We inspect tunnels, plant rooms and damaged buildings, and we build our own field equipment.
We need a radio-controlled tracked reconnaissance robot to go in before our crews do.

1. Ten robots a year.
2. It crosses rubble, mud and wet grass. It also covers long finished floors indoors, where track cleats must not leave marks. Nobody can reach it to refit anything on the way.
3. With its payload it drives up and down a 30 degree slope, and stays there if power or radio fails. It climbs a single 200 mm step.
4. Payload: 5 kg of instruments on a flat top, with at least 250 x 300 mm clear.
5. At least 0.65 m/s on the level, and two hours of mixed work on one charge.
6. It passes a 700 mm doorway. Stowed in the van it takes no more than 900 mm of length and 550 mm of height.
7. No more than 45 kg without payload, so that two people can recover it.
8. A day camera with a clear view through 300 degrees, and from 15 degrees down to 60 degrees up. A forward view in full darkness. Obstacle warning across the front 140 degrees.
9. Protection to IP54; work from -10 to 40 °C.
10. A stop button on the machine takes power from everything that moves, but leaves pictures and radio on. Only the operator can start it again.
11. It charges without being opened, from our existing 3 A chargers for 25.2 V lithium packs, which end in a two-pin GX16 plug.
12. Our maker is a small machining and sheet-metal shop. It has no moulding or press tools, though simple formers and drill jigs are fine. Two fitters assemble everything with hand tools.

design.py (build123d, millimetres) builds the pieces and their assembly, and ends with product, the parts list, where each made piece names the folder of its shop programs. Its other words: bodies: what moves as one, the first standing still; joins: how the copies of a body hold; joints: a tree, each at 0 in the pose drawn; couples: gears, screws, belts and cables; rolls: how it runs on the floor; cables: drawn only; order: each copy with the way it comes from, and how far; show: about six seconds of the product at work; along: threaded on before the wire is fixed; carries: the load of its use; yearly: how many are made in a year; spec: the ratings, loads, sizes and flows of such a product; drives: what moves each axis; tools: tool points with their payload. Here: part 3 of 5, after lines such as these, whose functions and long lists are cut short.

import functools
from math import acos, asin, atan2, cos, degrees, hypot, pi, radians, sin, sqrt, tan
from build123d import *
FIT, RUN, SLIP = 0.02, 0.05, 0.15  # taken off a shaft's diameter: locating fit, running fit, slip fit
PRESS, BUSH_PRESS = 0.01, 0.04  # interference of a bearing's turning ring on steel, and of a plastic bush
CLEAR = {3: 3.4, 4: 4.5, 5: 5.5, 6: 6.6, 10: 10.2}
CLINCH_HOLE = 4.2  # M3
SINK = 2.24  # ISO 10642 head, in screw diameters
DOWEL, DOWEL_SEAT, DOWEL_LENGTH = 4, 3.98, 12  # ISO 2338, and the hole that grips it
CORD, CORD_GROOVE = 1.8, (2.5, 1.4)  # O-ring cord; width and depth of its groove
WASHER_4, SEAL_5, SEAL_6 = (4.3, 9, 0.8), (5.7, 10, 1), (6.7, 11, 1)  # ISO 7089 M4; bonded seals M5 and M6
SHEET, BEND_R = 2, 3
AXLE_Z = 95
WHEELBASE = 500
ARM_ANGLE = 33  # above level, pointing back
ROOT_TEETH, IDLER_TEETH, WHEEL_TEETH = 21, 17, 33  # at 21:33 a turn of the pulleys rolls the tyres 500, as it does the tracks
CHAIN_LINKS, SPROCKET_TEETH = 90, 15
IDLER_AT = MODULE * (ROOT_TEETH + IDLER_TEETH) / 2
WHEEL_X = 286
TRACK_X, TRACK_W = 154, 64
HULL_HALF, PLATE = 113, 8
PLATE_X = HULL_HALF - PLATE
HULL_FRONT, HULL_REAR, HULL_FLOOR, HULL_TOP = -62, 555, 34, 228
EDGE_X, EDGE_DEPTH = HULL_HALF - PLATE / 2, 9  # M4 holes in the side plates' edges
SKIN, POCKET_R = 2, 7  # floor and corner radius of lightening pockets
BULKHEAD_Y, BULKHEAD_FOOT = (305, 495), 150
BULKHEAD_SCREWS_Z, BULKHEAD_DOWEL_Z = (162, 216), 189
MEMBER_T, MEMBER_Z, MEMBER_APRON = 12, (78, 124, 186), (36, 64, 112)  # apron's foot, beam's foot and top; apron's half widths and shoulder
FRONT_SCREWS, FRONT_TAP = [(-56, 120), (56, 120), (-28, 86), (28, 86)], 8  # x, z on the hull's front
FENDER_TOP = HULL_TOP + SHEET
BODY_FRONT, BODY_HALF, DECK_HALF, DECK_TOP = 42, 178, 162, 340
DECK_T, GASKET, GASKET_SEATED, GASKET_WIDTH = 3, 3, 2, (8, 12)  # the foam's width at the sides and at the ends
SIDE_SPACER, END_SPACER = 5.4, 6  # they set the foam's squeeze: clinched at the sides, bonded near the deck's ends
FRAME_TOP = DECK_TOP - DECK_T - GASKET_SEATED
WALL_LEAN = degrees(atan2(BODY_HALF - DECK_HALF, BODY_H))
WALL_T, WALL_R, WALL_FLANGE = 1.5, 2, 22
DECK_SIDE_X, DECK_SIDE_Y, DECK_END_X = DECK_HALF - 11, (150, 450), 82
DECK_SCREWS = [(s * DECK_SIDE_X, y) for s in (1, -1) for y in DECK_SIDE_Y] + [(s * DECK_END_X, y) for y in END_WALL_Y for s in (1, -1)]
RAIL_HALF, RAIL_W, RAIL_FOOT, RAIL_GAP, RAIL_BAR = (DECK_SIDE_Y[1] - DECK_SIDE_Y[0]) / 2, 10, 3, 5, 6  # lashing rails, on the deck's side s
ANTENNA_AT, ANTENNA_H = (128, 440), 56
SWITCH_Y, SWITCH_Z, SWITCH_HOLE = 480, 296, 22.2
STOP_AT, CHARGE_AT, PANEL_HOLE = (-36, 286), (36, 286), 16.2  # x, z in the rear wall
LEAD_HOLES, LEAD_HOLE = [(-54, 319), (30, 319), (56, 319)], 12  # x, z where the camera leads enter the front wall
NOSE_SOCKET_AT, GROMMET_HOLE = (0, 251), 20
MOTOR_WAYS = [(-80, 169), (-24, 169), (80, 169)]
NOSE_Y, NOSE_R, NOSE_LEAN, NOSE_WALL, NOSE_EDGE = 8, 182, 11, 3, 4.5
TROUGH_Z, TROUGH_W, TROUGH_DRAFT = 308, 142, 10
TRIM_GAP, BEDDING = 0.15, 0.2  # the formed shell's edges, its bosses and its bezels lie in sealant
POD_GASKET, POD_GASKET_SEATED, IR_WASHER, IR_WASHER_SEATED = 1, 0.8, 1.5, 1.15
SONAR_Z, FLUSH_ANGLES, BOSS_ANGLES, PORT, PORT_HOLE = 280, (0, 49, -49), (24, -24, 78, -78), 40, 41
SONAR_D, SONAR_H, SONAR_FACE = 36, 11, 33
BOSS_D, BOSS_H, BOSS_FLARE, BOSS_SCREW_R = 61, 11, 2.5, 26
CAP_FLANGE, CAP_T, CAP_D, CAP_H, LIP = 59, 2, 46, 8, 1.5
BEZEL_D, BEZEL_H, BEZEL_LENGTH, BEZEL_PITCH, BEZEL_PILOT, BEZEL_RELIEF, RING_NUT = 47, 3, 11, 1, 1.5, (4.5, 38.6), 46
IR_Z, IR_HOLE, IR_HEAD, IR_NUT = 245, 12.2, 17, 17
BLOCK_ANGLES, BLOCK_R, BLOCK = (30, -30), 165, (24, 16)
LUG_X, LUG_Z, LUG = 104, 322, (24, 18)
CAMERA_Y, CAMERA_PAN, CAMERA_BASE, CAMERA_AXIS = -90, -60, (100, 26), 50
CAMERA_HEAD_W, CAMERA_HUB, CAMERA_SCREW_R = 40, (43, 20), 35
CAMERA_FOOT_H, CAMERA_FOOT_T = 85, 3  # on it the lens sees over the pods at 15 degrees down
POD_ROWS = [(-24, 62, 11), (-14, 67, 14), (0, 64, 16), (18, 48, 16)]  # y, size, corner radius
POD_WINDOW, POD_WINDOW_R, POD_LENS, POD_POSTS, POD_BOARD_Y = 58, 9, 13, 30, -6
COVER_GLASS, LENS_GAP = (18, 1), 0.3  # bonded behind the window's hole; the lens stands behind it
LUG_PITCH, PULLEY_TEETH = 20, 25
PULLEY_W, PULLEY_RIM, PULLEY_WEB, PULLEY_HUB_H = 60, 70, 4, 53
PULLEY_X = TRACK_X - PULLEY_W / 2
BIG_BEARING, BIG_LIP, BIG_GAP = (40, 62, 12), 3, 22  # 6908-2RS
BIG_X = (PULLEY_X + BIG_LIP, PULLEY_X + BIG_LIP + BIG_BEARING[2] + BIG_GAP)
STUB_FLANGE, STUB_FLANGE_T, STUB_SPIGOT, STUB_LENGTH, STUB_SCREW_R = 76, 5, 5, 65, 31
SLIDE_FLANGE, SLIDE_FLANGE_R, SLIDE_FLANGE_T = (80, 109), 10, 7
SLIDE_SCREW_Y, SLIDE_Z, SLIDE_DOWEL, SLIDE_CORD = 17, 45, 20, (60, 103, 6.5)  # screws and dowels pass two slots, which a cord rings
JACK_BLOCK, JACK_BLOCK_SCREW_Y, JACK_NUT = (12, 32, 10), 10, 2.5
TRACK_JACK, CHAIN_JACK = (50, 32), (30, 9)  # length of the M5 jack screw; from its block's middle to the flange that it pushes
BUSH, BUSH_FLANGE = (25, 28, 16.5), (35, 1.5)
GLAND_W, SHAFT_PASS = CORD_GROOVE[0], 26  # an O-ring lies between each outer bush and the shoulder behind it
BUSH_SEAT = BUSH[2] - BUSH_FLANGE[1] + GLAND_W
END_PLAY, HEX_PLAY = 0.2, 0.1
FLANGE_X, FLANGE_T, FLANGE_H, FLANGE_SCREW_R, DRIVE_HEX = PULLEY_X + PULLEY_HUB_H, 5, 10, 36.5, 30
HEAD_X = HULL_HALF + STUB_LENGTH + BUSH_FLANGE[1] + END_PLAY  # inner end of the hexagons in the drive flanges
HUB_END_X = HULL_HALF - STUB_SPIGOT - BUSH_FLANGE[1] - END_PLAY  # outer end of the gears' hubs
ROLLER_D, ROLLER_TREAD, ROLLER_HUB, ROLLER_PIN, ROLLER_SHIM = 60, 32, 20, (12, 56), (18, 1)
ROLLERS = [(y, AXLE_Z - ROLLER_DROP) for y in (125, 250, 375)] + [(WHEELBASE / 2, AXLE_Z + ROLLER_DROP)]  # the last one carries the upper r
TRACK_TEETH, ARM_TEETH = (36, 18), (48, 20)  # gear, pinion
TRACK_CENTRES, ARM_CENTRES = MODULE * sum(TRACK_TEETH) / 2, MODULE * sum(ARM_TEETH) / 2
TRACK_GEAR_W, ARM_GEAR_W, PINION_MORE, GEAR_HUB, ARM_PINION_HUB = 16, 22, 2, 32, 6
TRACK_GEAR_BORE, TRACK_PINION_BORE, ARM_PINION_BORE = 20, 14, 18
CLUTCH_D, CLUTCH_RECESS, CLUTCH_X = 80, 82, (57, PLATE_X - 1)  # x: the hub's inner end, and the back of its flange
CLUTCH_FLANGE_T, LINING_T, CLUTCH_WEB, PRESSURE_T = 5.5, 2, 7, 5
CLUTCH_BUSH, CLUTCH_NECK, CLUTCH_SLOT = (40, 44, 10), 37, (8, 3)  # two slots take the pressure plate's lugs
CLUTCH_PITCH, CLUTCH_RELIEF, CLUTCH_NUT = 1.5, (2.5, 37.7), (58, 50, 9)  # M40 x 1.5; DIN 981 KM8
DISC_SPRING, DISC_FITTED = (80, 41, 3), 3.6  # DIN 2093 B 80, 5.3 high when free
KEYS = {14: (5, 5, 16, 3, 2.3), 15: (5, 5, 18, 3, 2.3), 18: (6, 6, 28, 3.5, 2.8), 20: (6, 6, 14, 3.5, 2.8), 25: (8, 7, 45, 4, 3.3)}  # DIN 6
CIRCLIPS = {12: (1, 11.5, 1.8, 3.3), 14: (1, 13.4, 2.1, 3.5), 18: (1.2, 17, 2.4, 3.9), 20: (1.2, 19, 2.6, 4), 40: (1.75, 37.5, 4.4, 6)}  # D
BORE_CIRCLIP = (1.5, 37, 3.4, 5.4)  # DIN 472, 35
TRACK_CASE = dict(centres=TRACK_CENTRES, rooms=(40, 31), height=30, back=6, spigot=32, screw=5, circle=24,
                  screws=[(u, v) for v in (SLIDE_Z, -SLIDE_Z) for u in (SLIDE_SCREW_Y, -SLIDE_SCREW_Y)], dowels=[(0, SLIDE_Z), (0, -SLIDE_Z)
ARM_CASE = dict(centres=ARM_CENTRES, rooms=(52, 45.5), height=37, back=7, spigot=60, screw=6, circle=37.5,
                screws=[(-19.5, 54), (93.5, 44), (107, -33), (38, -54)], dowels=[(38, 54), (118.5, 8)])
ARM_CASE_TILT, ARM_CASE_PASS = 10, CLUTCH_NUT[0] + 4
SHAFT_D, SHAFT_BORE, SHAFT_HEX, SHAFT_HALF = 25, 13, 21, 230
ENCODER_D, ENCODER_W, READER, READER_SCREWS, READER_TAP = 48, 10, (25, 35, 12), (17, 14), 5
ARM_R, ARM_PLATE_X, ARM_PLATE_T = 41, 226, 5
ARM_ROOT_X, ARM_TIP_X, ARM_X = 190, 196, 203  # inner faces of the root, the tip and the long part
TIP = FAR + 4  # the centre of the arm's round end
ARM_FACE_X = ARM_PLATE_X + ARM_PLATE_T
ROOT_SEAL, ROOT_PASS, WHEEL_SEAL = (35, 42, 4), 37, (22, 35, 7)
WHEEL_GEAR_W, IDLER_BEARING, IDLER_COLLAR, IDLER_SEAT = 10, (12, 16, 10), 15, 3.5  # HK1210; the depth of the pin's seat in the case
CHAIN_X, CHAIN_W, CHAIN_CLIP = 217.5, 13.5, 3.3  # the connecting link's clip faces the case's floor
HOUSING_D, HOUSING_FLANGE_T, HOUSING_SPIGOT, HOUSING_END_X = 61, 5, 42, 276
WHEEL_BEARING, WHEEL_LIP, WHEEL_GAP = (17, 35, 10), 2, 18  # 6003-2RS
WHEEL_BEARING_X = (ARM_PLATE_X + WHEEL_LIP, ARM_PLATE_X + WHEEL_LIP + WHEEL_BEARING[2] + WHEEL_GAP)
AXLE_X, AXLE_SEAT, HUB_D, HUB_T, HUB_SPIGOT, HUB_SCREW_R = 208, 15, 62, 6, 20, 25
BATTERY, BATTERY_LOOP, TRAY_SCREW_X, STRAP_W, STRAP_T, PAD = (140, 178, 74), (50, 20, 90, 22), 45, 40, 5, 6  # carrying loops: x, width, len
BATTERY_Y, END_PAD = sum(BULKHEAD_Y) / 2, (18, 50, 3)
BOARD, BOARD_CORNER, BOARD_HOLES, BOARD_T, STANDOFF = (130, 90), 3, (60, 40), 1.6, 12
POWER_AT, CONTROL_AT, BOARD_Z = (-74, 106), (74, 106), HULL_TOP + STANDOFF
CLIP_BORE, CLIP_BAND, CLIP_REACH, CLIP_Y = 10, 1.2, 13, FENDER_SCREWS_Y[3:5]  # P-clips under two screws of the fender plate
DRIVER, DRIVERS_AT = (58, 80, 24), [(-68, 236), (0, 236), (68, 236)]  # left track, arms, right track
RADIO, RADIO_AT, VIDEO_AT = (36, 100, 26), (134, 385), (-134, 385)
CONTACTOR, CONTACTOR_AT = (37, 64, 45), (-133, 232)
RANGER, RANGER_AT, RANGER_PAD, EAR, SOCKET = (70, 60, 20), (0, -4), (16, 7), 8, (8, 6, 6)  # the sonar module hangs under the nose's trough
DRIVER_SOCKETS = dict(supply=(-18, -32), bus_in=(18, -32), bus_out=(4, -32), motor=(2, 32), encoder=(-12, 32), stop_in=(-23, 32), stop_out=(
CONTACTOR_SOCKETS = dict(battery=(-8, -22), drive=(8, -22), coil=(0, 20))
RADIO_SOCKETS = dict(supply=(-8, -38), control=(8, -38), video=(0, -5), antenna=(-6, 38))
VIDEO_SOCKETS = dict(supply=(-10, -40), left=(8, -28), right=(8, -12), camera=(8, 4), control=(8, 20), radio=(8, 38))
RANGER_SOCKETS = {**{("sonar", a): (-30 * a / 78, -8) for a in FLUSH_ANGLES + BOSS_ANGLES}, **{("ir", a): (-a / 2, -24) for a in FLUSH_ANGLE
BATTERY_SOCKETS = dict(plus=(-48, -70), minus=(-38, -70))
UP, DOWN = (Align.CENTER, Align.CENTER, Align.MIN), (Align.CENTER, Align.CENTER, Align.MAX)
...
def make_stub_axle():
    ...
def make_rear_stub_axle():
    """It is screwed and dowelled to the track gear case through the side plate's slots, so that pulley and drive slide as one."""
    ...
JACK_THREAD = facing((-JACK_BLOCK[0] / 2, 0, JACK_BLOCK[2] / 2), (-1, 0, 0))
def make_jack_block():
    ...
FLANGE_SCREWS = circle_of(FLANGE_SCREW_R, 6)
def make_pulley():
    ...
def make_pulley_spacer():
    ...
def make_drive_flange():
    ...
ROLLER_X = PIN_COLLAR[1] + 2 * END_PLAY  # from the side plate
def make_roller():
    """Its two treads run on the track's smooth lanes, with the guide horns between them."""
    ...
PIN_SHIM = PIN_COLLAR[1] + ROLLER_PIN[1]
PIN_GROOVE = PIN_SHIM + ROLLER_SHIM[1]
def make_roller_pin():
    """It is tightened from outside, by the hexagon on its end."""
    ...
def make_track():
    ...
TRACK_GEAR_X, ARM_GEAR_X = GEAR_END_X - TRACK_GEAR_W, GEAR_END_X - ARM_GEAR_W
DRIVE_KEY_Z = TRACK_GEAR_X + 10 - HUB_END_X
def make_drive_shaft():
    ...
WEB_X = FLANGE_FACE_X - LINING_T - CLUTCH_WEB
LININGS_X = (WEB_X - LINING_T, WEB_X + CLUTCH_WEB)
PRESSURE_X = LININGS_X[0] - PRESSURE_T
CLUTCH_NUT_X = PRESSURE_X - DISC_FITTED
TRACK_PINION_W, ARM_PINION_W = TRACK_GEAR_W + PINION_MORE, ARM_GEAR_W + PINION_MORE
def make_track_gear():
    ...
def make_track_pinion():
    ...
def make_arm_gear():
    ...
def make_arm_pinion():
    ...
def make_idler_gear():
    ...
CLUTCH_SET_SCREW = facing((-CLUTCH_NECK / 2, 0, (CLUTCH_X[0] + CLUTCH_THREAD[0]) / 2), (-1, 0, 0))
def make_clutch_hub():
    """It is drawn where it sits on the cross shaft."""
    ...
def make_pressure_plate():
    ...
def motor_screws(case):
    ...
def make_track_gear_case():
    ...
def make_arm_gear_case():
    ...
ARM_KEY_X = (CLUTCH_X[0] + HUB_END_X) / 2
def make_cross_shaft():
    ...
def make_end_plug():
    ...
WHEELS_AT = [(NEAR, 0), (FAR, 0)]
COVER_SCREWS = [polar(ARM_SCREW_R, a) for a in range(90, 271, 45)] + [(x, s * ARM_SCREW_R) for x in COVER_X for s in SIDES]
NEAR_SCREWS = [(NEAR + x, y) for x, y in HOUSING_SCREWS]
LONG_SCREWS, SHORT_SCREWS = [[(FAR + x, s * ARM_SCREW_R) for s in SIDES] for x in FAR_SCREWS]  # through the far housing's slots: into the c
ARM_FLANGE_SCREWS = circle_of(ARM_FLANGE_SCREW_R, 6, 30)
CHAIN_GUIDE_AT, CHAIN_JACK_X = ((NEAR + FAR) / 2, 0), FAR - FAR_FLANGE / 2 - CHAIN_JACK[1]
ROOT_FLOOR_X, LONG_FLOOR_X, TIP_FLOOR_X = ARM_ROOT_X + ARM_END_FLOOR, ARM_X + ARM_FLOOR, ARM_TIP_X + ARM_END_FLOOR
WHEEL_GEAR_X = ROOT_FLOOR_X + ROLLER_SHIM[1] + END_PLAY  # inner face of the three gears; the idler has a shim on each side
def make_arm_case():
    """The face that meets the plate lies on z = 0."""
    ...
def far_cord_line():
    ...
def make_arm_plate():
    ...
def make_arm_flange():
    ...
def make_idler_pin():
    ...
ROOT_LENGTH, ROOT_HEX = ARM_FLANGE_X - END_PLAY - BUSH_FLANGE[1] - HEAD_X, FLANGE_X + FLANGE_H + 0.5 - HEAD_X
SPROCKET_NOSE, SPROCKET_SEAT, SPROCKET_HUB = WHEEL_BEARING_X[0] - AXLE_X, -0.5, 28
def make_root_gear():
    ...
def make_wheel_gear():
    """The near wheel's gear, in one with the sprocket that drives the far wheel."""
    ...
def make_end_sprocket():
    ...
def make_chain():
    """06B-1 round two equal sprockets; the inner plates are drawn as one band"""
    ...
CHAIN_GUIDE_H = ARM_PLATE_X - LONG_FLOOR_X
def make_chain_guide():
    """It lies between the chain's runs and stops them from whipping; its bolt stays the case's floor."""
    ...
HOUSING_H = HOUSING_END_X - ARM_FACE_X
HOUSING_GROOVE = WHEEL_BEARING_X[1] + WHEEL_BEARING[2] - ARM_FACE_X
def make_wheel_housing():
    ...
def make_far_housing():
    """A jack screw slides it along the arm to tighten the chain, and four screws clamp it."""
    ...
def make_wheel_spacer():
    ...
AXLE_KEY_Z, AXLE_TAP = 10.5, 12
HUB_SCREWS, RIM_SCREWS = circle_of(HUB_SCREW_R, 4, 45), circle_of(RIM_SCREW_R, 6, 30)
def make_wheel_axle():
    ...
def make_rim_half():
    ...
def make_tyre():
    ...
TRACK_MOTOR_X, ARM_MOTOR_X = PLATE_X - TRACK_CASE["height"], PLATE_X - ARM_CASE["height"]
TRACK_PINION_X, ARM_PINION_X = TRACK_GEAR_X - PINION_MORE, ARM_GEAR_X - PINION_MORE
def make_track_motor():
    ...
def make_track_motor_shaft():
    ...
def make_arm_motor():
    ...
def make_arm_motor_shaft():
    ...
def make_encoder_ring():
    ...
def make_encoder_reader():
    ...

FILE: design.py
def make_camera_head():
    with BuildPart() as head:
        with BuildSketch(Plane.YZ) as outline:
            with BuildLine():
                Line((-43, -16), (-43, 12))
                ThreePointArc((-43, 12), (-6, 28), (36, 20))
                ThreePointArc((36, 20), (45, 0), (36, -20))
                ThreePointArc((36, -20), (-6, -28), (-43, -16))
            make_face()
            fillet(outline.vertices(), 6)
        extrude(amount=CAMERA_HEAD_W / 2, both=True)
        fillet(head.faces().filter_by(Plane.YZ).edges(), 2)
        with Locations(Rot(0, 90, 0)):
            Cylinder(6, CAMERA_HEAD_W + 20)
        drill([facing((0, -43, -2), (0, -1, 0))], 24, 3)  # the zoom lens
    return head.part


def make_night_camera():
    with BuildPart() as camera:
        with BuildSketch():
            RectangleRounded(38, 38, 3)
            with Locations(*POD_POSTS_AT):
                Circle(1.2, mode=Mode.SUBTRACT)
        extrude(amount=BOARD_T)
        Cylinder(POD_LENS / 2 - 0.25, POD_BOARD_Y - POD_ROWS[0][0] - SHEET - COVER_GLASS[1] - LENS_GAP, align=UP)
        with PolarLocations(12.5, 10):
            Cylinder(2.5, 9, align=UP)  # infrared lamps
    return camera.part


def make_sonar():
    with BuildPart() as sonar:
        turn([(0, 0), (SONAR_D / 2, 0), (SONAR_D / 2, SONAR_H), (SONAR_FACE / 2 - 0.5, SONAR_H), (SONAR_FACE / 2 - 1.5, SONAR_H + 0.8), (0, SONAR_H + 0.8)])
    return sonar.part


def make_ring_nut():
    with BuildPart() as nut:
        turn([(PORT / 2, 0), (RING_NUT / 2, 0), (RING_NUT / 2, 4), (PORT / 2, 4)])
        with PolarLocations(RING_NUT / 2, 4, 45):
            Box(2.4, 4, 8, mode=Mode.SUBTRACT)
    return nut.part


def make_ir_sensor():
    with BuildPart() as sensor:
        turn([(0, -26), (6, -26), (6, 0), (IR_HEAD / 2, 0), (IR_HEAD / 2, 6, 1), (4.5, 6), (4.5, 4), (0, 4)])
    return sensor.part


def make_antenna():
    with BuildPart() as antenna:
        turn([(0, -10), (3, -10), (3, 0), (5, 0), (5, 5), (3.5, 9), (2.5, ANTENNA_H, 1), (0, ANTENNA_H)])
    return antenna.part


def add_sockets(sockets, z):
    with Locations(*level(z, sockets.values())):
        Box(*SOCKET, align=UP)


def make_battery():
    with BuildPart() as battery:
        Box(*BATTERY, align=UP)
        fillet(battery.edges().filter_by(Axis.Z), 6)
        add_sockets(BATTERY_SOCKETS, BATTERY[2])
        x, width, length, height = BATTERY_LOOP
        for s in SIDES:
            with BuildSketch(Plane.YZ.offset(s * x).shift_origin((s * x, 0, BATTERY[2]))):
                RectangleRounded(length, 2 * height, 15)
                RectangleRounded(length - 3, 2 * height - 3, 13.5, mode=Mode.SUBTRACT)
            extrude(amount=width / 2, both=True)
    return battery.part


def electronics_box(size, sockets, fins=0):
    w, length, h = size
    with BuildPart() as box:
        Box(w, length, h, align=UP)
        Box(min(w, 30), length + 2 * EAR, SHEET, align=UP)
        drill(level(SHEET, ears((0, 0), size)), CLEAR[3], SHEET)
        add_sockets(sockets, h)
        if fins:
            with Locations((0, 0, h)):
                with GridLocations(w / (fins + 1), 0, fins, 1):
                    Box(3, length - 30, 8, align=DOWN, mode=Mode.SUBTRACT)
    return box.part


def make_motor_driver():
    return electronics_box(DRIVER, DRIVER_SOCKETS, 8)


def make_contactor():
    return electronics_box(CONTACTOR, CONTACTOR_SOCKETS)


def make_radio():
    return electronics_box(RADIO, RADIO_SOCKETS)


def make_video_encoder():
    return electronics_box(RADIO, VIDEO_SOCKETS)


def make_sonar_module():
    return electronics_box(RANGER, RANGER_SOCKETS)


def circuit_board():
    with BuildPart() as board:
        with BuildSketch():
            RectangleRounded(*BOARD, BOARD_CORNER)
            with GridLocations(2 * BOARD_HOLES[0], 2 * BOARD_HOLES[1], 2, 2):
                Circle(1.6, mode=Mode.SUBTRACT)
        extrude(amount=BOARD_T)
    return board.part


def make_power_board():
    return circuit_board()


def make_control_board():
    return circuit_board()


def make_main_switch():
    with BuildPart() as switch:
        turn([(0, -26), (10, -26), (10, -12), (11, -12), (11, 0), (16, 0), (16, 3, 1), (0, 3)])
        with Locations(Pos(0, 0, 2.5) * Rot(0, 8, 0)):
            Cylinder(11, 5)  # the rocker
        with GridLocations(0, 10, 1, 2):
            Box(6.3, 0.8, 34, align=DOWN)
    return switch.part


def make_stop_button():
    with BuildPart() as button:
        turn([(0, -28), (7.5, -28), (7.5, -9.5), (8, -9.5), (8, 0), (10, 0), (10, 5, 1), (6.5, 5), (6.5, 13), (15, 13, 1.5), (15, 27, 5), (0, 27)])
        with GridLocations(8, 0, 2, 1):
            Box(0.5, 2.8, 34, align=DOWN)
    return button.part


def gx_pins(pins):
    return circle_of(3.8, pins)


def gx_socket(pins):
    with BuildPart() as socket:
        turn([(0, -7.5), (8, -7.5), (8, -2.5), (9.5, -2.5), (9.5, 0), (8, 0), (8, 11.5, 0.4), (6.6, 11.5), (6.6, 1), (0, 1)])
        with Locations(*level(-1.25, gx_pins(pins))):
            Cylinder(1 if pins == 2 else 0.75, 21.5)
    return socket.part


def make_charge_socket():
    return gx_socket(2)


def make_nose_socket():
    return gx_socket(4)


GX_PLUG_END = 40


def make_nose_plug():
    with BuildPart() as plug:
        turn([(0, 1), (6.45, 1), (6.45, 11.5), (8, 11.5), (8, 4.6), (9.5, 4.6), (9.5, 15, 0.5), (8.5, 15), (8.5, 29), (5.5, 32), (5.5, GX_PLUG_END), (0, GX_PLUG_END)])
        drill(level(11, gx_pins(4)), 1.6, 10)
    return plug.part


def make_charge_cap():
    return turned([(8, 5.5), (9.5, 5.5), (9.5, 13, 0.5), (0, 13), (0, 11.5), (8, 11.5)])


# ---- Standard parts ----
def screw(kind, m, length):
    d, h, af = {"cap": {3: (5.5, 3, 2.5), 4: (7, 4, 3), 5: (8.5, 5, 4), 6: (10, 6, 5)},
                "button": {3: (5.7, 1.65, 2), 4: (7.6, 2.2, 2.5), 5: (9.5, 2.75, 3), 6: (10.5, 3.3, 4)},
                "flat": {4: (SINK * 4, 0, 2.5), 5: (SINK * 5, 0, 3), 6: (SINK * 6, 0, 4)}, "set": {4: (4, 0, 2), 6: (6, 0, 3)}}[kind][m]
    head = {"cap": [(m / 2, 0), (d / 2, 0), (d / 2, h, 0.1 * m)], "button": [(m / 2, 0), (d / 2, 0), (d / 2, 0.2 * h), (0.4 * d, 0.65 * h), (0.26 * d, h)],
            "flat": [(m / 2, (m - d) / 2), (d / 2, 0)], "set": [(m / 2, 0)]}[kind]
    with BuildPart() as part:
        turn([(0, -length), (m / 2, -length, 0.1 * m), *head, (0, h)])
        with BuildSketch(Plane.XY.offset(h)):
            add(hexagon(af))
        extrude(amount=-0.45 * m if kind != "button" else -0.3 * m, mode=Mode.SUBTRACT)
    return part.part


def jack_screw(length):
    """ISO 4017 M5: it is threaded up to its head."""
    af, h = 8, 3.5
    with BuildPart() as part:
        extrude(hexagon(af), h)
        turn([(0, 0), (af / 2 + 1, 0, 1), (af / 2 + 1, h, 1), (0, h)], Mode.INTERSECT)
        turn([(0, -length), (2.5, -length, 0.6), (2.5, 0), (0, 0)])
    return part.part


def nut(m, af, h, collar=0):
    with BuildPart() as part:
        extrude(hexagon(af), h)
        if collar:
            Cylinder(0.46 * af, h + collar, align=UP)
        drill([Pos(0, 0, h + collar)], m, h + collar)
    return part.part


def ring(bore, d, z0, z1):
    with BuildPart() as part:
        turn([(bore / 2, z0), (d / 2, z0), (d / 2, z1), (bore / 2, z1)])
    return part.part


def turned(points):
    with BuildPart() as part:
        turn(points)
    return part.part


def bearing_rings(bore, d, width):
    middle = round(bore + 0.32 * (d - bore), 1)
    return (turned([(bore / 2, 0, 0.3), (middle / 2, 0), (middle / 2, width), (bore / 2, width, 0.3)]),
            turned([(middle / 2 + 0.05, 0), (d / 2, 0, 0.3), (d / 2, width, 0.3), (middle / 2 + 0.05, width)]))


NEEDLE_BORE, NEEDLE_OD, NEEDLE_L = IDLER_BEARING
NEEDLE_NEEDLE, NEEDLE_N, NEEDLE_WALL = 1.5, 22, 0.5


def make_needle_cup():
    with BuildPart() as cup:
        Cylinder(NEEDLE_OD / 2, NEEDLE_L)
        fillet(cup.edges().filter_by(GeomType.CIRCLE), 0.8 * NEEDLE_WALL)  # drawn and rolled over
        Cylinder(NEEDLE_OD / 2 - NEEDLE_WALL, NEEDLE_L - 2 * NEEDLE_WALL, mode=Mode.SUBTRACT)
        Cylinder(NEEDLE_BORE / 2 + 0.2 * NEEDLE_NEEDLE, NEEDLE_L, mode=Mode.SUBTRACT)  # the lips keep the cage in
    return Pos(0, 0, NEEDLE_L / 2) * cup.part


def make_needle_needles():
    middle, room = (NEEDLE_BORE + NEEDLE_NEEDLE) / 2, NEEDLE_L - 2 * NEEDLE_WALL
    with BuildPart() as needles:
        Cylinder(middle + 0.25 * NEEDLE_NEEDLE, room - 0.2)  # the cage
        Cylinder(middle - 0.2 * NEEDLE_NEEDLE, room, mode=Mode.SUBTRACT)
        with PolarLocations(middle, NEEDLE_N):
            Cylinder(NEEDLE_NEEDLE / 2 - 0.01, room - 0.4 * NEEDLE_NEEDLE - 0.6)
    return Pos(0, 0, NEEDLE_L / 2) * needles.part


def make_clinch_nut():
    return turned([(1.5, -0.9), (CLINCH_HOLE / 2, -0.9), (CLINCH_HOLE / 2, 0), (3.15, 0), (3.15, 1.5), (1.5, 1.5)])


def dowel_pin(length):
    return turned([(0, 0), (DOWEL / 2, 0, 0.4), (DOWEL / 2, length, 0.4), (0, length)])


def washer(bore, d, t):
    return ring(bore, d, 0, t)


def lip_seal(bore, d, width):
    r, room = bore / 2, (d - bore) / 2
    return turned([(r + 0.25 * room, 0), (d / 2, 0, 0.3), (d / 2, width), (r + 0.75 * room, width), (r + 0.75 * room, 0.3 * width), (r + 0.4 * room, 0.3 * width),
                   (r + 0.35 * room, 0.95 * width), (r, 0.8 * width), (r, 0.65 * width)])


def grommet(hole, bore, flange):
    r = hole / 2
    return turned([(bore / 2, -5), (r - 0.5, -5), (r + 1.2, -2.6), (r + 1.2, -2), (r, -2), (r, 0), (flange / 2, 0), (flange / 2, 2, 0.6), (bore / 2, 2)])


def parallel_key(bore):
    w, h, length = KEYS[bore][:3]
    with BuildPart() as key:
        with BuildSketch():
            SlotOverall(length, w)
        extrude(amount=h)
    return key.part


def circlip(t, groove, width, lug, way=1):
    """way: 1 on a shaft, -1 in a bore."""
    r, gap = groove / 2, 0.15 * groove
    with BuildPart() as clip:
        with BuildSketch() as flat:
            Circle(r + lug if way > 0 else r)
            Circle(r if way > 0 else r - lug, mode=Mode.SUBTRACT)
            Rectangle(gap + 2.2 * lug, groove, align=(Align.CENTER, Align.MAX), mode=Mode.INTERSECT)
            add(Circle(r + 0.8 * width * (way > 0), mode=Mode.PRIVATE) - Circle(r - 0.8 * width * (way < 0), mode=Mode.PRIVATE))
            Rectangle(gap, groove, align=(Align.CENTER, Align.MAX), mode=Mode.SUBTRACT)
            with Locations(*[polar(r + way * lug / 2, -90 + s * degrees(asin((gap + lug) / 2 / (r + way * lug / 2)))) for s in SIDES]):
                Circle(0.22 * lug, mode=Mode.SUBTRACT)
        extrude(amount=t)
    return clip.part


def make_bush():
    (bore, d, length), (flange, t) = BUSH, BUSH_FLANGE
    d += BUSH_PRESS
    return turned([(bore / 2, t - length), (d / 2, t - length, 0.6), (d / 2, 0), (flange / 2, 0), (flange / 2, t), (bore / 2, t, 0.4)])


def make_shaft_ring():
    with BuildPart() as part:
        Torus((SHAFT_D + CORD) / 2, CORD / 2)
    return part.part


def cord_ring(line):
    """It lies on the floor of its groove, whose edge is z = 0."""
    path = line.face().outer_wire().moved(Pos(0, 0, CORD / 2 - CORD_GROOVE[1]))
    with BuildPart() as part:
        with BuildSketch(Plane(path @ 0, z_dir=path % 0)):
            Circle(CORD / 2)
        sweep(path=path)
    return part.part


def make_disc_spring():
    """As fitted; its outer edge stands on z = 0."""
    (d, bore, t), land = DISC_SPRING, 0.6
    return turned([(d / 2 - land, 0), (d / 2, 0), (d / 2, t), (bore / 2 + land, DISC_FITTED), (bore / 2, DISC_FITTED), (bore / 2, DISC_FITTED - t)])


def make_clutch_nut():
    d, face, h = CLUTCH_NUT
    with BuildPart() as part:
        turn([(CLUTCH_BUSH[0] / 2, 0), (face / 2, 0), (d / 2, 2.3), (d / 2, h), (CLUTCH_BUSH[0] / 2, h)])
        with PolarLocations(d / 2, 4):
            Box(5, 6, 2 * h, mode=Mode.SUBTRACT)
    return part.part


def make_cable_clip():
    """Its two legs are drawn as one"""
    r = CLIP_BORE / 2 + CLIP_BAND
    with BuildPart() as clip:
        with BuildSketch(Plane.XZ):
            with Locations((-5, 0)):
                Rectangle(CLIP_REACH + 5, 2 * CLIP_BAND, align=(Align.MIN, Align.MIN))
            with Locations((CLIP_REACH, r)):
                Circle(r)
                Circle(CLIP_BORE / 2, mode=Mode.SUBTRACT)
        extrude(amount=5, both=True)
        drill([Pos(0, 0, 2 * CLIP_BAND)], 4.4, 2 * CLIP_BAND)
    return clip.part


def make_tapping_screw():
    return turned([(0, -6.5), (0.2, -6.5), (1.1, -4.7), (1.1, 0), (2.1, 0), (2.1, 1.8, 0.7), (0, 1.8)])


# ---- Where the pieces sit ----
FLIP = Rot(180, 0, 0)


def side(s, x, y=0, z=AXLE_Z, turned_by=0):
    """A place on the right (1) or left (-1) side whose z looks away from the hull; its x is turned up from the rear."""
    return Location(Plane((s * x, y, z), x_dir=(0, *polar(1, turned_by)), z_dir=(s, 0, 0)))


def at(places, points=((0, 0),), z=0, flip=False):
    return [place * Pos(x, y, z) * Rot(180 * flip, 0, 0) for place in places for x, y in points]


def pinion_turn(teeth, line, gear_turn):
    """How far a pinion that lies along line from its gear is turned, so that the teeth mesh."""
    return line + 180 + 180 / teeth[1] - (gear_turn - line) * teeth[0] / teeth[1]


def seated(angle, z, d):
    """Where a nut d across bears on the inside of the nose's cone."""
    return port(angle, z) * Pos(0, 0, -NOSE_WALL - (d / 2) ** 2 / (2 * (nose_radius(z) / cos(radians(NOSE_LEAN)) - NOSE_WALL))) * FLIP


def jack(place, length, reach):
    """Where a jack block's screw and its lock nut bear."""
    return place * JACK_THREAD * Pos(0, 0, length - reach - JACK_BLOCK[0] / 2), place * JACK_THREAD


FRONT_TURN = 13 * 360 / PULLEY_TEETH  # the tooth at which the track and the arm's gears both mesh
ROOT_TURN = FRONT_TURN - 120
TRACK_PINION_AT, ARM_PINION_AT = (WHEELBASE - TRACK_CENTRES, AXLE_Z), on_arm_case([(ARM_CENTRES, 0)])[0]
WORLD = [Pos()]
STUBS = [side(s, HULL_HALF, y) for s in SIDES for y, _ in AXLES]  # right front, right rear, left front, left rear
PULLEYS = [side(s, PULLEY_X, y, AXLE_Z, 0 if y else FRONT_TURN) for s in SIDES for y, _ in AXLES]
FLANGES = at(PULLEYS, z=PULLEY_HUB_H)
BIG_BEARINGS = [p * Pos(0, 0, x - PULLEY_X) for p in PULLEYS for x in BIG_X]
ROLLER_PINS = [side(s, HULL_HALF, *p) for s in SIDES for p in ROLLERS]
CLIPS = [(-EDGE_X, y) for y in CLIP_Y]
DRIVE_SHAFTS = [side(s, HUB_END_X, WHEELBASE) for s in SIDES]
TRACK_GEARS = [side(s, TRACK_GEAR_X, WHEELBASE) for s in SIDES]
TRACK_CASES = [side(s, TRACK_MOTOR_X, WHEELBASE, AXLE_Z, 180) for s in SIDES]
TRACK_MOTORS = at(TRACK_CASES, [(TRACK_CENTRES, 0)])
TRACK_ROTORS = [side(s, TRACK_MOTOR_X, *TRACK_PINION_AT, pinion_turn(TRACK_TEETH, 180, 0)) for s in SIDES]
TRACK_PINIONS = at(TRACK_ROTORS, z=TRACK_PINION_X - TRACK_MOTOR_X)
CROSS_SHAFT = side(1, 0, turned_by=ARM_ANGLE)
ARM_GEAR = CROSS_SHAFT * Pos(0, 0, ARM_GEAR_X)

ARM_GEAR_CASE = side(1, ARM_MOTOR_X, turned_by=ARM_CASE_TILT)
ARM_MOTOR = ARM_GEAR_CASE * Pos(ARM_CENTRES, 0, 0)
ARM_ROTOR = side(1, ARM_MOTOR_X, *ARM_PINION_AT, pinion_turn(ARM_TEETH, ARM_CASE_TILT, ARM_ANGLE))
ARM_PINION = ARM_ROTOR * Pos(0, 0, ARM_PINION_X - ARM_MOTOR_X)
ENCODER, READER_AT = side(1, (READER[2] - ENCODER_W) / 2 - PLATE_X, turned_by=ARM_ANGLE), side(1, -PLATE_X)
ENCODER_SET_SCREW = ENCODER * facing((0, (SHAFT_D - RUN) / 2 + 6, ENCODER_W + 4), (0, 1, 0))
BULKHEADS = [Pos(0, y + PLATE / 2, BULKHEAD_FOOT) * Rot(90, 0, 0) for y in BULKHEAD_Y]
ARMS = [side(s, ARM_PLATE_X, turned_by=ARM_ANGLE) for s in SIDES]
ROOT_GEARS = [side(s, HEAD_X, turned_by=ROOT_TURN) for s in SIDES]
HOUSINGS = at(ARMS, WHEELS_AT, ARM_PLATE_T)  # right near, right far, left near, left far
WHEEL_BEARINGS = [p * Pos(0, 0, x - ARM_FACE_X) for p in HOUSINGS for x in WHEEL_BEARING_X]
WHEEL_TURNS = [Pos(), Rot(0, 0, 180 / SPROCKET_TEETH)] * 2  # the chain's runs are half a pitch over a whole number
WHEEL_AXLES, WHEELS = [[p * Pos(0, 0, x - ARM_FACE_X) * turn_by for p, turn_by in zip(HOUSINGS, WHEEL_TURNS)] for x in (AXLE_X, WHEEL_X)]
IDLERS = [p * Rot(0, 0, pinion_turn((ROOT_TEETH, IDLER_TEETH), 0, 0)) for p in at(ARMS, [(IDLER_AT, 0)], WHEEL_GEAR_X - ARM_PLATE_X)]
TRACK_JACKS, CHAIN_JACKS = [side(s, HULL_HALF, TRACK_JACK_Y) for s in SIDES], at(ARMS, [(CHAIN_JACK_X, 0)], ARM_PLATE_T)
JACKS = [jack(p, *TRACK_JACK) for p in TRACK_JACKS] + [jack(p, *CHAIN_JACK) for p in CHAIN_JACKS]
SLIDE_FACES = at(TRACK_CASES, TRACK_CASE["screws"], TRACK_CASE["height"] + PLATE + SLIDE_FLANGE_T)
FAR_FACES = [at(ARMS, points, ARM_PLATE_T + SLIDE_FLANGE_T) for points in (LONG_SCREWS, SHORT_SCREWS)]
SWITCH = Pos(-SWITCH_X, SWITCH_Y, SWITCH_Z) * Rot(0, WALL_LEAN - 90, 0)
STOP, CHARGE = [Pos(x, HULL_REAR, z) * Rot(-90, 0, 0) for x, z in (STOP_AT, CHARGE_AT)]
BLOCKS = [Pos(0, NOSE_Y, FENDER_TOP) * Rot(0, 0, a) * Pos(0, -BLOCK_R, 0) for a in BLOCK_ANGLES]
LUGS = [Pos(s * LUG_X, BODY_FRONT, LUG_Z) for s in SIDES]
BOSSES = [port(a) for a in BOSS_ANGLES]
BEZELS, IR_SENSORS = [[port(a, z) * Pos(0, 0, lift) for a in FLUSH_ANGLES] for z, lift in ((SONAR_Z, BEDDING), (IR_Z, IR_WASHER_SEATED))]
SONARS = at(BOSSES, z=SONAR_SEAT) + at(BEZELS, z=BEZEL_H - LIP - SONAR_H)
NIGHT_CAMERAS = [p * Location(pod_plane(POD_BOARD_Y)) for p in PODS]
CAMERA_FOOT = Pos(0, CAMERA_Y, TROUGH_Z + GASKET_SEATED)
CAMERA = CAMERA_FOOT * Pos(0, 0, CAMERA_FOOT_H + GASKET_SEATED)
YOKE = CAMERA * Rot(0, 0, CAMERA_PAN)
HEAD = YOKE * Pos(0, 0, CAMERA_BASE[1] + CAMERA_AXIS)
REARWARD, FORWARD = Rot(-90, 0, 0), Rot(90, 0, 0)
WINDOWS = [p * Location(pod_plane(POD_ROWS[0][0] + SHEET)) for p in PODS]
NOSE_SOCKET = Pos(NOSE_SOCKET_AT[0], BODY_FRONT + SKIN, NOSE_SOCKET_AT[1]) * FORWARD
RANGER_PLACE = Pos(*RANGER_AT, TROUGH_Z - NOSE_WALL - BOND - RANGER_PAD[1]) * Rot(0, 180, 0)
RANGER_EARS = at([RANGER_PLACE], ears((0, 0), RANGER))

if __name__ == "__main__":
    cap, button, flat, grub = [functools.cache(functools.partial(screw, kind)) for kind in ("cap", "button", "flat", "set")]
    bulkhead, stub, rear_stub, bush, pulley, pulley_spacer = make_bulkhead(), make_stub_axle(), make_rear_stub_axle(), make_bush(), make_pulley(), make_pulley_spacer()
    flange, track, roller, roller_pin, jack_block, drive_shaft = make_drive_flange(), make_track(), make_roller(), make_roller_pin(), make_jack_block(), make_drive_shaft()
    track_gear, track_pinion, track_case, track_motor, track_rotor = make_track_gear(), make_track_pinion(), make_track_gear_case(), make_track_motor(), make_track_motor_shaft()
    arm_case, arm_plate, arm_flange, plug, chain, chain_guide = make_arm_case(), make_arm_plate(), make_arm_flange(), make_end_plug(), make_chain(), make_chain_guide()
    root_gear, idler_gear, idler_pin, wheel_gear, end_sprocket = make_root_gear(), make_idler_gear(), make_idler_pin(), make_wheel_gear(), make_end_sprocket()
    housing, far_housing, wheel_spacer, axle, rim, tyre = make_wheel_housing(), make_far_housing(), make_wheel_spacer(), make_wheel_axle(), make_rim_half(), make_tyre()
    block, lug, boss, sonar_cap, bezel, sonar, ring_nut = make_nose_block(), make_nose_lug(), make_sonar_boss(), make_sonar_cap(), make_sonar_bezel(), make_sonar(), make_ring_nut()
    pod, pod_gasket, window, night_camera, tapping_screw = make_pod(), make_pod_gasket(), make_pod_window(), make_night_camera(), make_tapping_screw()
    shaft_ring, slide_cord, far_cord, cable_clip, end_pad = make_shaft_ring(), cord_ring(slide_cord_line()), cord_ring(far_cord_line()), make_cable_clip(), make_battery_end_pad()
    ir_sensor, ir_washer, driver, module_pad = make_ir_sensor(), washer(IR_HOLE, IR_HEAD, IR_WASHER), make_motor_driver(), make_module_pad()
    camera_gasket, lashing_rail = make_camera_gasket(), make_lashing_rail()
    glass = turned([(0, 0), (COVER_GLASS[0] / 2, 0), (COVER_GLASS[0] / 2, COVER_GLASS[1]), (0, COVER_GLASS[1])])
    big_inner, big_outer = bearing_rings(*BIG_BEARING)
    wheel_inner, wheel_outer = bearing_rings(*WHEEL_BEARING)
    dowel, slide_dowel, lining = dowel_pin(DOWEL_LENGTH), dowel_pin(SLIDE_DOWEL), washer(CLUTCH_BUSH[1] + 0.3, CLUTCH_D, LINING_T)
    needle_cup, needles, track_jack, chain_jack = make_needle_cup(), make_needle_needles(), jack_screw(TRACK_JACK[0]), jack_screw(CHAIN_JACK[0])
    clinch_3, insert_3, insert_4 = make_clinch_nut(), ring(3, INSERTS[3][0], -INSERTS[3][1], 0), ring(4, INSERTS[4][0], -INSERTS[4][1], 0)
    standoff, side_spacer, end_spacer = washer(3, CLINCH_HOLE, STANDOFF), washer(3.2, SIDE_SPACER, GASKET_SEATED + DECK_T), washer(3.2, END_SPACER, GASKET_SEATED)
    shim, axle_washer, washer_4, seal_5, seal_6 = washer(ROLLER_PIN[0] + 0.1, *ROLLER_SHIM), washer(6.4, 18, 1.6), washer(*WASHER_4), washer(*SEAL_5), washer(*SEAL_6)
    roller_nut, rim_nut, guide_nut, jack_nut, ir_nut, panel_nut = nut(10, 16, 8.4, 3), nut(5, 8, 4.7, 1.5), nut(6, 10, 5.2, 1.8), nut(5, 8, JACK_NUT), nut(12, IR_NUT, 4), nut(16, 19, 2.5)
    key, clip = {d: parallel_key(d) for d in KEYS}, {d: circlip(*CIRCLIPS[d]) for d in CIRCLIPS}
    bore_clip, root_seal, wheel_seal = circlip(*BORE_CIRCLIP, way=-1), lip_seal(*ROOT_SEAL), lip_seal(*WHEEL_SEAL)
    large_grommet, pod_grommet, camera_grommet = grommet(GROMMET_HOLE, 15, 26), grommet(LEAD_HOLE, 4, 17), grommet(LEAD_HOLE, 6.4, 17)

    assembly = Compound(children=[
        side(1, PLATE_X, 0, 0) * make_side_plate_right(),  # Right side plate-1
        side(1, -PLATE_X, 0, 0) * make_side_plate_left(),  # Left side plate-1
        *[p * bulkhead for p in BULKHEADS],  # Bulkhead
        Pos(0, MEMBER_Y + MEMBER_T / 2, 0) * FORWARD * make_front_member(),  # Front member-1
        *[side(s, PLATE_X - DOWEL_LENGTH / 2, *p) * dowel for s in SIDES for p in CROSS_DOWELS],  # Bulkhead dowel
        *[side(s, HULL_HALF, *p) * cap(5, 16) for s in SIDES for p in CROSS_SCREWS],  # Bulkhead screw
        Pos(0, 0, 0) * make_belly(),  # Belly-1
        *[facing((s * EDGE_X, *p), (0, *way)) * button(4, 10) for p, way in BELLY_SCREWS for s in SIDES],  # Belly screw
        *[Pos(x, HULL_FRONT, z) * FORWARD * button(4, 8) for x, z in FRONT_SCREWS],  # Front screw
        READER_AT * make_encoder_reader(),  # Encoder reader-1
        *[p * cap(3, 16) for p in at([READER_AT], READER_HOLES, READER[2])],  # Reader screw
        Pos(0, BATTERY_Y, BULKHEAD_FOOT - SHEET) * make_battery_tray(),  # Battery tray-1
        *[Pos(s * TRAY_SCREW_X, y, BULKHEAD_FOOT - SHEET) * FLIP * button(4, 10) for y in BULKHEAD_Y for s in SIDES],  # Tray screw
        *[Pos(0, y + s * PLATE / 2, BULKHEAD_DOWEL_Z) * Rot(-90 * s, 0, 0) * end_pad for s, y in zip(SIDES, BULKHEAD_Y)],  # Battery end pad
        Pos(0, BATTERY_Y, BULKHEAD_FOOT) * make_battery(),  # Battery-1
        Pos(0, BATTERY_Y, HULL_TOP - PAD) * make_battery_pad(),  # Battery pad-1
        Pos(0, BATTERY_Y, HULL_TOP) * make_battery_strap(),  # Battery strap-1
        *[Pos(0, y, HULL_TOP + STRAP_T) * button(4, 12) for y in BULKHEAD_Y],  # Strap screw

        *[p * stub for p in STUBS[::2]],  # Stub axle
        *[p * rear_stub for p in STUBS[1::2]],  # Rear stub axle
        *[side(s, HULL_HALF, *SLIDE_MIDDLE) * slide_cord for s in SIDES],  # Slide cord
        *[p * jack_block for p in TRACK_JACKS + CHAIN_JACKS],  # Jack block
        *[p * flat(4, 16) for p in at(TRACK_JACKS + CHAIN_JACKS, JACK_BLOCK_SCREWS, JACK_BLOCK[2])],  # Jack block screw
        *[p * jack_nut for _, p in JACKS],  # Jack nut
        *[p * track_jack for p, _ in JACKS[:2]],  # Track jack screw
        *[p * chain_jack for p, _ in JACKS[2:]],  # Chain jack screw
        *[p * cap(5, 12) for p in at(STUBS[::2], STUB_SCREWS, STUB_FLANGE_T)],  # Stub screw
        *[p * bush for p in at(STUBS, z=STUB_LENGTH) + at(STUBS, z=-STUB_SPIGOT, flip=True) + at(ROOT_GEARS, z=ROOT_LENGTH)],  # Bush
        *[p * shaft_ring for p in at(STUBS, z=STUB_LENGTH - BUSH_SEAT + GLAND_W / 2) + at(ROOT_GEARS, z=ROOT_LENGTH - BUSH_SEAT + GLAND_W / 2)],  # Shaft O-ring
        *[p * big_inner for p in BIG_BEARINGS],  # Pulley bearing inner
        *[p * big_outer for p in BIG_BEARINGS],  # Pulley bearing outer
        *[p * pulley_spacer for p in at(PULLEYS, z=BIG_LIP + BIG_BEARING[2])],  # Pulley spacer
        *[p * pulley for p in PULLEYS],  # Pulley
        *[p * clip[40] for p in at(STUBS, z=STUB_GROOVE)],  # Pulley circlip
        *[p * flange for p in FLANGES],  # Drive flange
        *[p * cap(5, 16) for p in at(FLANGES, FLANGE_SCREWS, FLANGE_T)],  # Drive flange screw
        *[side(s, TRACK_X) * track for s in SIDES],  # Track
        *[p * roller for p in at(ROLLER_PINS, z=ROLLER_X)],  # Roller
        *[p * roller_pin for p in ROLLER_PINS],  # Roller pin
        *[p * shim for p in at(ROLLER_PINS, z=PIN_SHIM)],  # Roller shim
        *[p * clip[ROLLER_PIN[0]] for p in at(ROLLER_PINS, z=PIN_GROOVE)],  # Roller circlip
        *[p * roller_nut for p in at(ROLLER_PINS, z=-PLATE, flip=True)],  # Roller nut

        *[p * drive_shaft for p in DRIVE_SHAFTS],  # Drive shaft
        *[p * Location(key_seat(TRACK_GEAR_BORE, DRIVE_KEY_Z)) * key[TRACK_GEAR_BORE] for p in DRIVE_SHAFTS],  # Track gear key
        *[p * track_gear for p in TRACK_GEARS],  # Track gear
        *[p * FLIP * clip[TRACK_GEAR_BORE] for p in TRACK_GEARS],  # Track gear circlip
        *[p * track_case for p in TRACK_CASES],  # Track gear case
        *[p * slide_dowel for p in at(TRACK_CASES, TRACK_CASE["dowels"], TRACK_CASE["height"] - DOWEL_LENGTH / 2)],  # Slide dowel
        *[p * seal_5 for p in SLIDE_FACES],  # Slide washer
        *[p * cap(5, 25) for p in at(SLIDE_FACES, z=SEAL_5[2])],  # Slide screw
        *[p * track_motor for p in TRACK_MOTORS],  # Track motor
        *[p * track_rotor for p in TRACK_ROTORS],  # Track motor shaft
        *[p * flat(5, 16) for p in at(TRACK_CASES, motor_screws(TRACK_CASE), TRACK_CASE["back"])],  # Track motor screw
        *[p * Location(key_seat(TRACK_PINION_BORE, TRACK_PINION_W / 2)) * key[TRACK_PINION_BORE] for p in TRACK_PINIONS],  # Track pinion key
        *[p * track_pinion for p in TRACK_PINIONS],  # Track pinion
        *[p * clip[TRACK_PINION_BORE] for p in at(TRACK_PINIONS, z=TRACK_PINION_W)],  # Track pinion circlip

        CROSS_SHAFT * make_cross_shaft(),  # Cross shaft-1
        CROSS_SHAFT * Location(key_seat(SHAFT_D, ARM_KEY_X)) * key[SHAFT_D],  # Arm gear key-1
        CROSS_SHAFT * make_clutch_hub(),  # Clutch hub-1
        *[CROSS_SHAFT * Pos(0, 0, x) * lining for x in LININGS_X],  # Clutch lining
        CROSS_SHAFT * Pos(0, 0, WEB_X + (CLUTCH_WEB - CLUTCH_BUSH[2]) / 2) * washer(CLUTCH_BUSH[0], CLUTCH_BUSH[1] + BUSH_PRESS, CLUTCH_BUSH[2]),  # Clutch bush-1
        CROSS_SHAFT * Pos(0, 0, PRESSURE_X) * make_pressure_plate(),  # Pressure plate-1
        CROSS_SHAFT * Pos(0, 0, PRESSURE_X) * FLIP * make_disc_spring(),  # Clutch spring-1
        CROSS_SHAFT * Pos(0, 0, CLUTCH_NUT_X) * FLIP * make_clutch_nut(),  # Clutch nut-1
        ARM_GEAR * make_arm_gear(),  # Arm gear-1
        CROSS_SHAFT * CLUTCH_SET_SCREW * Pos(0, 0, 6 - (CLUTCH_NECK - SHAFT_D + RUN) / 2) * grub(6, 6),  # Clutch set screw-1
        ENCODER * make_encoder_ring(),  # Encoder ring-1
        ENCODER_SET_SCREW * grub(4, 6),  # Encoder set screw-1
        ARM_GEAR_CASE * make_arm_gear_case(),  # Arm gear case-1
        *[p * dowel for p in at([ARM_GEAR_CASE], ARM_CASE["dowels"], ARM_CASE["height"] - DOWEL_LENGTH / 2)],  # Case dowel
        *[p * cap(5, 16) for p in at([ARM_GEAR_CASE], ARM_CASE["screws"], ARM_CASE["height"] + PLATE)],  # Case screw
        ARM_MOTOR * make_arm_motor(),  # Arm motor-1
        ARM_ROTOR * make_arm_motor_shaft(),  # Arm motor shaft-1
        *[p * flat(6, 16) for p in at([ARM_GEAR_CASE], motor_screws(ARM_CASE), ARM_CASE["back"])],  # Arm motor screw
        ARM_PINION * Location(key_seat(ARM_PINION_BORE, (ARM_PINION_W - ARM_PINION_HUB) / 2)) * key[ARM_PINION_BORE],  # Arm pinion key-1
        ARM_PINION * make_arm_pinion(),  # Arm pinion-1
        ARM_PINION * Pos(0, 0, ARM_PINION_W) * clip[ARM_PINION_BORE],  # Arm pinion circlip-1

        *[p * arm_plate for p in ARMS],  # Arm plate
        *[p * arm_case for p in ARMS],  # Arm case
        *[p * cap(4, 12) for p in at(ARMS, COVER_SCREWS, ARM_PLATE_T)],  # Arm screw
        *[p * arm_flange for p in ARMS],  # Arm flange
        *[p * cap(6, 12) for p in at(ARMS, ARM_FLANGE_SCREWS, ARM_PLATE_T)],  # Arm flange screw
        *[p * plug for p in at(ARMS, z=ARM_PLATE_T)],  # End plug
        *[p * root_seal for p in at(ARMS, z=ROOT_FLOOR_X - ROOT_SEAL[2] - ARM_PLATE_X)],  # Root seal
        *[p * root_gear for p in ROOT_GEARS],  # Root gear
        *[p * idler_pin for p in at(ARMS, [(IDLER_AT, 0)])],  # Idler pin
        *[p * idler_gear for p in IDLERS],  # Idler gear
        *[p * needle_cup for p in IDLERS],  # Idler bearing
        *[p * needles for p in IDLERS],  # Idler needles
        *[p * Pos(0, 0, z) * shim for p in IDLERS for z in (WHEEL_GEAR_W + END_PLAY, -END_PLAY - ROLLER_SHIM[1])],  # Idler shim
        *[p * chain for p in at(ARMS, WHEELS_AT[:1], CHAIN_X - ARM_PLATE_X)],  # Long chain
        *[p * chain_guide for p in at(ARMS, [CHAIN_GUIDE_AT], -CHAIN_GUIDE_H)],  # Chain guide
        *[p * cap(6, 35) for p in at(ARMS, [CHAIN_GUIDE_AT], ARM_PLATE_T)],  # Guide screw
        *[p * guide_nut for p in at(ARMS, [CHAIN_GUIDE_AT], ARM_X - ARM_PLATE_X, True)],  # Guide nut
        *[p * seal_6 for p in at(ARMS, [(TIP, 0)], ARM_TIP_X - ARM_PLATE_X, True)],  # Oil plug washer
        *[p * button(6, 6) for p in at(ARMS, [(TIP, 0)], ARM_TIP_X - SEAL_6[2] - ARM_PLATE_X, True)],  # Oil plug
        *[p * housing for p in HOUSINGS[::2]],  # Wheel housing
        *[p * far_housing for p in HOUSINGS[1::2]],  # Far housing
        *[p * far_cord for p in HOUSINGS[1::2]],  # Housing cord
        *[p * washer_4 for p in FAR_FACES[0] + FAR_FACES[1]],  # Housing washer
        *[p * cap(4, 20) for p in at(FAR_FACES[0], z=WASHER_4[2])],  # Long housing screw
        *[p * cap(4, 12) for p in at(FAR_FACES[1], z=WASHER_4[2])],  # Far housing screw
        *[p * cap(4, 10) for p in at(ARMS, NEAR_SCREWS, ARM_PLATE_T + HOUSING_FLANGE_T)],  # Short housing screw
        *[p * wheel_inner for p in WHEEL_BEARINGS],  # Wheel bearing inner
        *[p * wheel_outer for p in WHEEL_BEARINGS],  # Wheel bearing outer
        *[p * wheel_spacer for p in at(WHEEL_BEARINGS[::2], z=WHEEL_BEARING[2])],  # Wheel spacer
        *[p * bore_clip for p in at(HOUSINGS, z=HOUSING_GROOVE)],  # Wheel circlip
        *[p * wheel_seal for p in at(HOUSINGS, z=HOUSING_H - 1, flip=True)],  # Wheel seal
        *[p * axle for p in WHEEL_AXLES],  # Wheel axle
        *[p * Location(key_seat(AXLE_SEAT, AXLE_KEY_Z)) * key[AXLE_SEAT] for p in WHEEL_AXLES],  # Axle key
        *[p * wheel_gear for p in WHEEL_AXLES[::2]],  # Wheel gear
        *[p * end_sprocket for p in WHEEL_AXLES[1::2]],  # End sprocket
        *[p * axle_washer for p in at(WHEEL_AXLES, z=SPROCKET_SEAT, flip=True)],  # Axle washer
        *[p * button(6, 12) for p in at(WHEEL_AXLES, z=SPROCKET_SEAT - 1.6, flip=True)],  # Axle screw
        *[p * q * rim for p in WHEELS for q in (FLIP, Pos())],  # Rim half
        *[p * tyre for p in WHEELS],  # Tyre
        *[p * cap(5, 12) for p in at(WHEELS, RIM_SCREWS, SHEET)],  # Rim screw
        *[p * rim_nut for p in at(WHEELS, RIM_SCREWS, -SHEET, True)],  # Rim nut
        *[p * cap(6, 10) for p in at(WHEELS, HUB_SCREWS, SHEET)],  # Wheel screw

        Pos(0, 0, HULL_TOP) * make_fender_plate(),  # Fender plate-1
        *[Pos(*p, FENDER_TOP) * button(4, 10) for p in FENDER_SCREWS if p not in CLIPS],  # Fender screw
        *[p * cable_clip for p in level(FENDER_TOP, CLIPS)],  # Cable clip
        *[p * button(4, 12) for p in level(FENDER_TOP + 2 * CLIP_BAND, CLIPS)],  # Clip screw
        Pos(0, WALL_Y, FENDER_TOP) * make_side_wall_right(),  # Right wall-1
        Pos(0, WALL_Y, FENDER_TOP) * make_side_wall_left(),  # Left wall-1
        *[p * clinch_3 for p in level(FENDER_TOP + WALL_T, WALL_SCREWS)],  # Wall nut
        *[p * button(3, 6) for p in at(WORLD, WALL_SCREWS, HULL_TOP, True)],  # Wall screw
        Pos(0, BODY_FRONT, FENDER_TOP) * Rot(0, 0, 180) * FORWARD * make_front_wall(),  # Front wall-1
        Pos(0, HULL_REAR, FENDER_TOP) * FORWARD * make_rear_wall(),  # Rear wall-1
        *[p * button(4, 10) for p in at(WORLD, END_WALL_SCREWS, HULL_TOP, True)],  # End wall screw
        *[p * clinch_3 for p in at(WORLD, DECK_SCREWS[:4], FRAME_TOP - WALL_T, True)],  # Deck nut
        Pos(0, 0, FRAME_TOP) * make_deck_gasket(),  # Deck gasket-1
        *[p * side_spacer for p in level(FRAME_TOP, DECK_SCREWS[:4])],  # Deck side spacer
        *[p * end_spacer for p in level(FRAME_TOP, DECK_SCREWS[4:])],  # Deck end spacer
        Pos(0, 0, DECK_TOP - DECK_T) * make_deck(),  # Deck-1
        *[p * button(3, 10) for p in level(DECK_TOP, DECK_SCREWS[4:])],  # Deck screw
        *[Pos(s * DECK_SIDE_X, sum(DECK_SIDE_Y) / 2, DECK_TOP) * lashing_rail for s in SIDES],  # Lashing rail
        *[p * button(3, 12) for p in level(DECK_TOP + RAIL_FOOT, DECK_SCREWS[:4])],  # Rail screw
        Pos(*ANTENNA_AT, DECK_TOP) * make_antenna(),  # Antenna-1
        Pos(*ANTENNA_AT, DECK_TOP - DECK_T) * FLIP * nut(6, 10, 3),  # Antenna nut-1
        SWITCH * make_main_switch(),  # Main switch-1
        SWITCH * Pos(0, 0, -WALL_T) * FLIP * nut(22, 25, 3),  # Switch nut-1
        STOP * make_stop_button(),  # Stop button-1
        STOP * Pos(0, 0, -SKIN) * FLIP * panel_nut,  # Panel nut-1
        CHARGE * Pos(0, 0, -SKIN) * make_charge_socket(),  # Charging socket-1
        CHARGE * panel_nut,  # Panel nut-2
        CHARGE * Pos(0, 0, -SKIN) * make_charge_cap(),  # Charging cap-1
        NOSE_SOCKET * make_nose_socket(),  # Nose socket-1
        NOSE_SOCKET * Pos(0, 0, SKIN) * panel_nut,  # Panel nut-3
        NOSE_SOCKET * make_nose_plug(),  # Nose plug-1
        *[p * large_grommet for p in level(FENDER_TOP, MOTOR_WAYS)],  # Large grommet
        *[p * pod_grommet for p in [Pos(x, BODY_FRONT, z) * FORWARD for x, z in LEAD_HOLES[:2]] + [p * POD_LEAD for p in PODS]],  # Pod lead grommet
        *[Pos(x, BODY_FRONT, z) * FORWARD * camera_grommet for x, z in LEAD_HOLES[2:]],  # Camera lead grommet

        *[p * standoff for p in level(HULL_TOP, BOARD_SCREWS)],  # Standoff

        Pos(*POWER_AT, BOARD_Z) * make_power_board(),  # Power board-1
        Pos(*CONTROL_AT, BOARD_Z) * make_control_board(),  # Control board-1
        *[p * button(3, 6) for p in level(BOARD_Z + BOARD_T, BOARD_SCREWS)],  # Board screw
        *[p * driver for p in level(FENDER_TOP, DRIVERS_AT)],  # Motor driver
        Pos(*CONTACTOR_AT, FENDER_TOP) * make_contactor(),  # Contactor-1
        Pos(*RADIO_AT, FENDER_TOP) * make_radio(),  # Radio-1
        Pos(*VIDEO_AT, FENDER_TOP) * make_video_encoder(),  # Video encoder-1
        *[p * clinch_3 for p in at(WORLD, BOX_SCREWS, HULL_TOP, True)],  # Box nut
        *[p * cap(3, 8) for p in level(FENDER_TOP + SHEET, BOX_SCREWS)],  # Box screw

        Pos(0, 0, 0) * make_nose_shell(),  # Nose shell-1
        *[p * block for p in BLOCKS],  # Nose block
        *[p * lug for p in LUGS],  # Nose lug
        *[p * insert_4 for p in at(BLOCKS, flip=True) + [p * REARWARD for p in LUGS] + at(POD_FEET, z=POD_GASKET_SEATED, flip=True) + at([CAMERA_FOOT], FOOT_SCREWS, flip=True)],  # Insert M4
        *[p * button(4, 8) for p in at(BLOCKS, z=-SHEET, flip=True) + at([p * REARWARD for p in LUGS], z=SKIN)],  # Nose screw
        *[p * module_pad for p in at(RANGER_EARS, z=-RANGER_PAD[1])],  # Module pad
        RANGER_PLACE * make_sonar_module(),  # Sonar module-1
        *[p * cap(3, 6) for p in at(RANGER_EARS, z=SHEET)],  # Module screw
        *[p * boss for p in BOSSES],  # Sonar boss
        *[p * insert_3 for p in at(BOSSES, CAP_SCREWS, BOSS_H) + RANGER_EARS],  # Insert M3
        *[p * sonar_cap for p in at(BOSSES, z=BOSS_H)],  # Sonar cap
        *[p * button(3, 6) for p in at(BOSSES, CAP_SCREWS, BOSS_H + CAP_T)],  # Sonar cap screw
        *[p * bezel for p in BEZELS],  # Sonar bezel
        *[seated(a, SONAR_Z, RING_NUT) * ring_nut for a in FLUSH_ANGLES],  # Ring nut
        *[p * sonar for p in SONARS],  # Sonar
        *[port(a, IR_Z) * ir_washer for a in FLUSH_ANGLES],  # Sensor washer
        *[p * ir_sensor for p in IR_SENSORS],  # Infrared sensor
        *[seated(a, IR_Z, IR_NUT / cos(radians(30))) * ir_nut for a in FLUSH_ANGLES],  # Sensor nut
        *[p * pod_gasket for p in POD_SEATS],  # Pod gasket
        *[p * pod for p in PODS],  # Pod
        *[p * night_camera for p in NIGHT_CAMERAS],  # Night camera
        *[p * tapping_screw for p in at(NIGHT_CAMERAS, POD_POSTS_AT, BOARD_T)],  # Night camera screw
        *[p * window for p in WINDOWS],  # Pod window
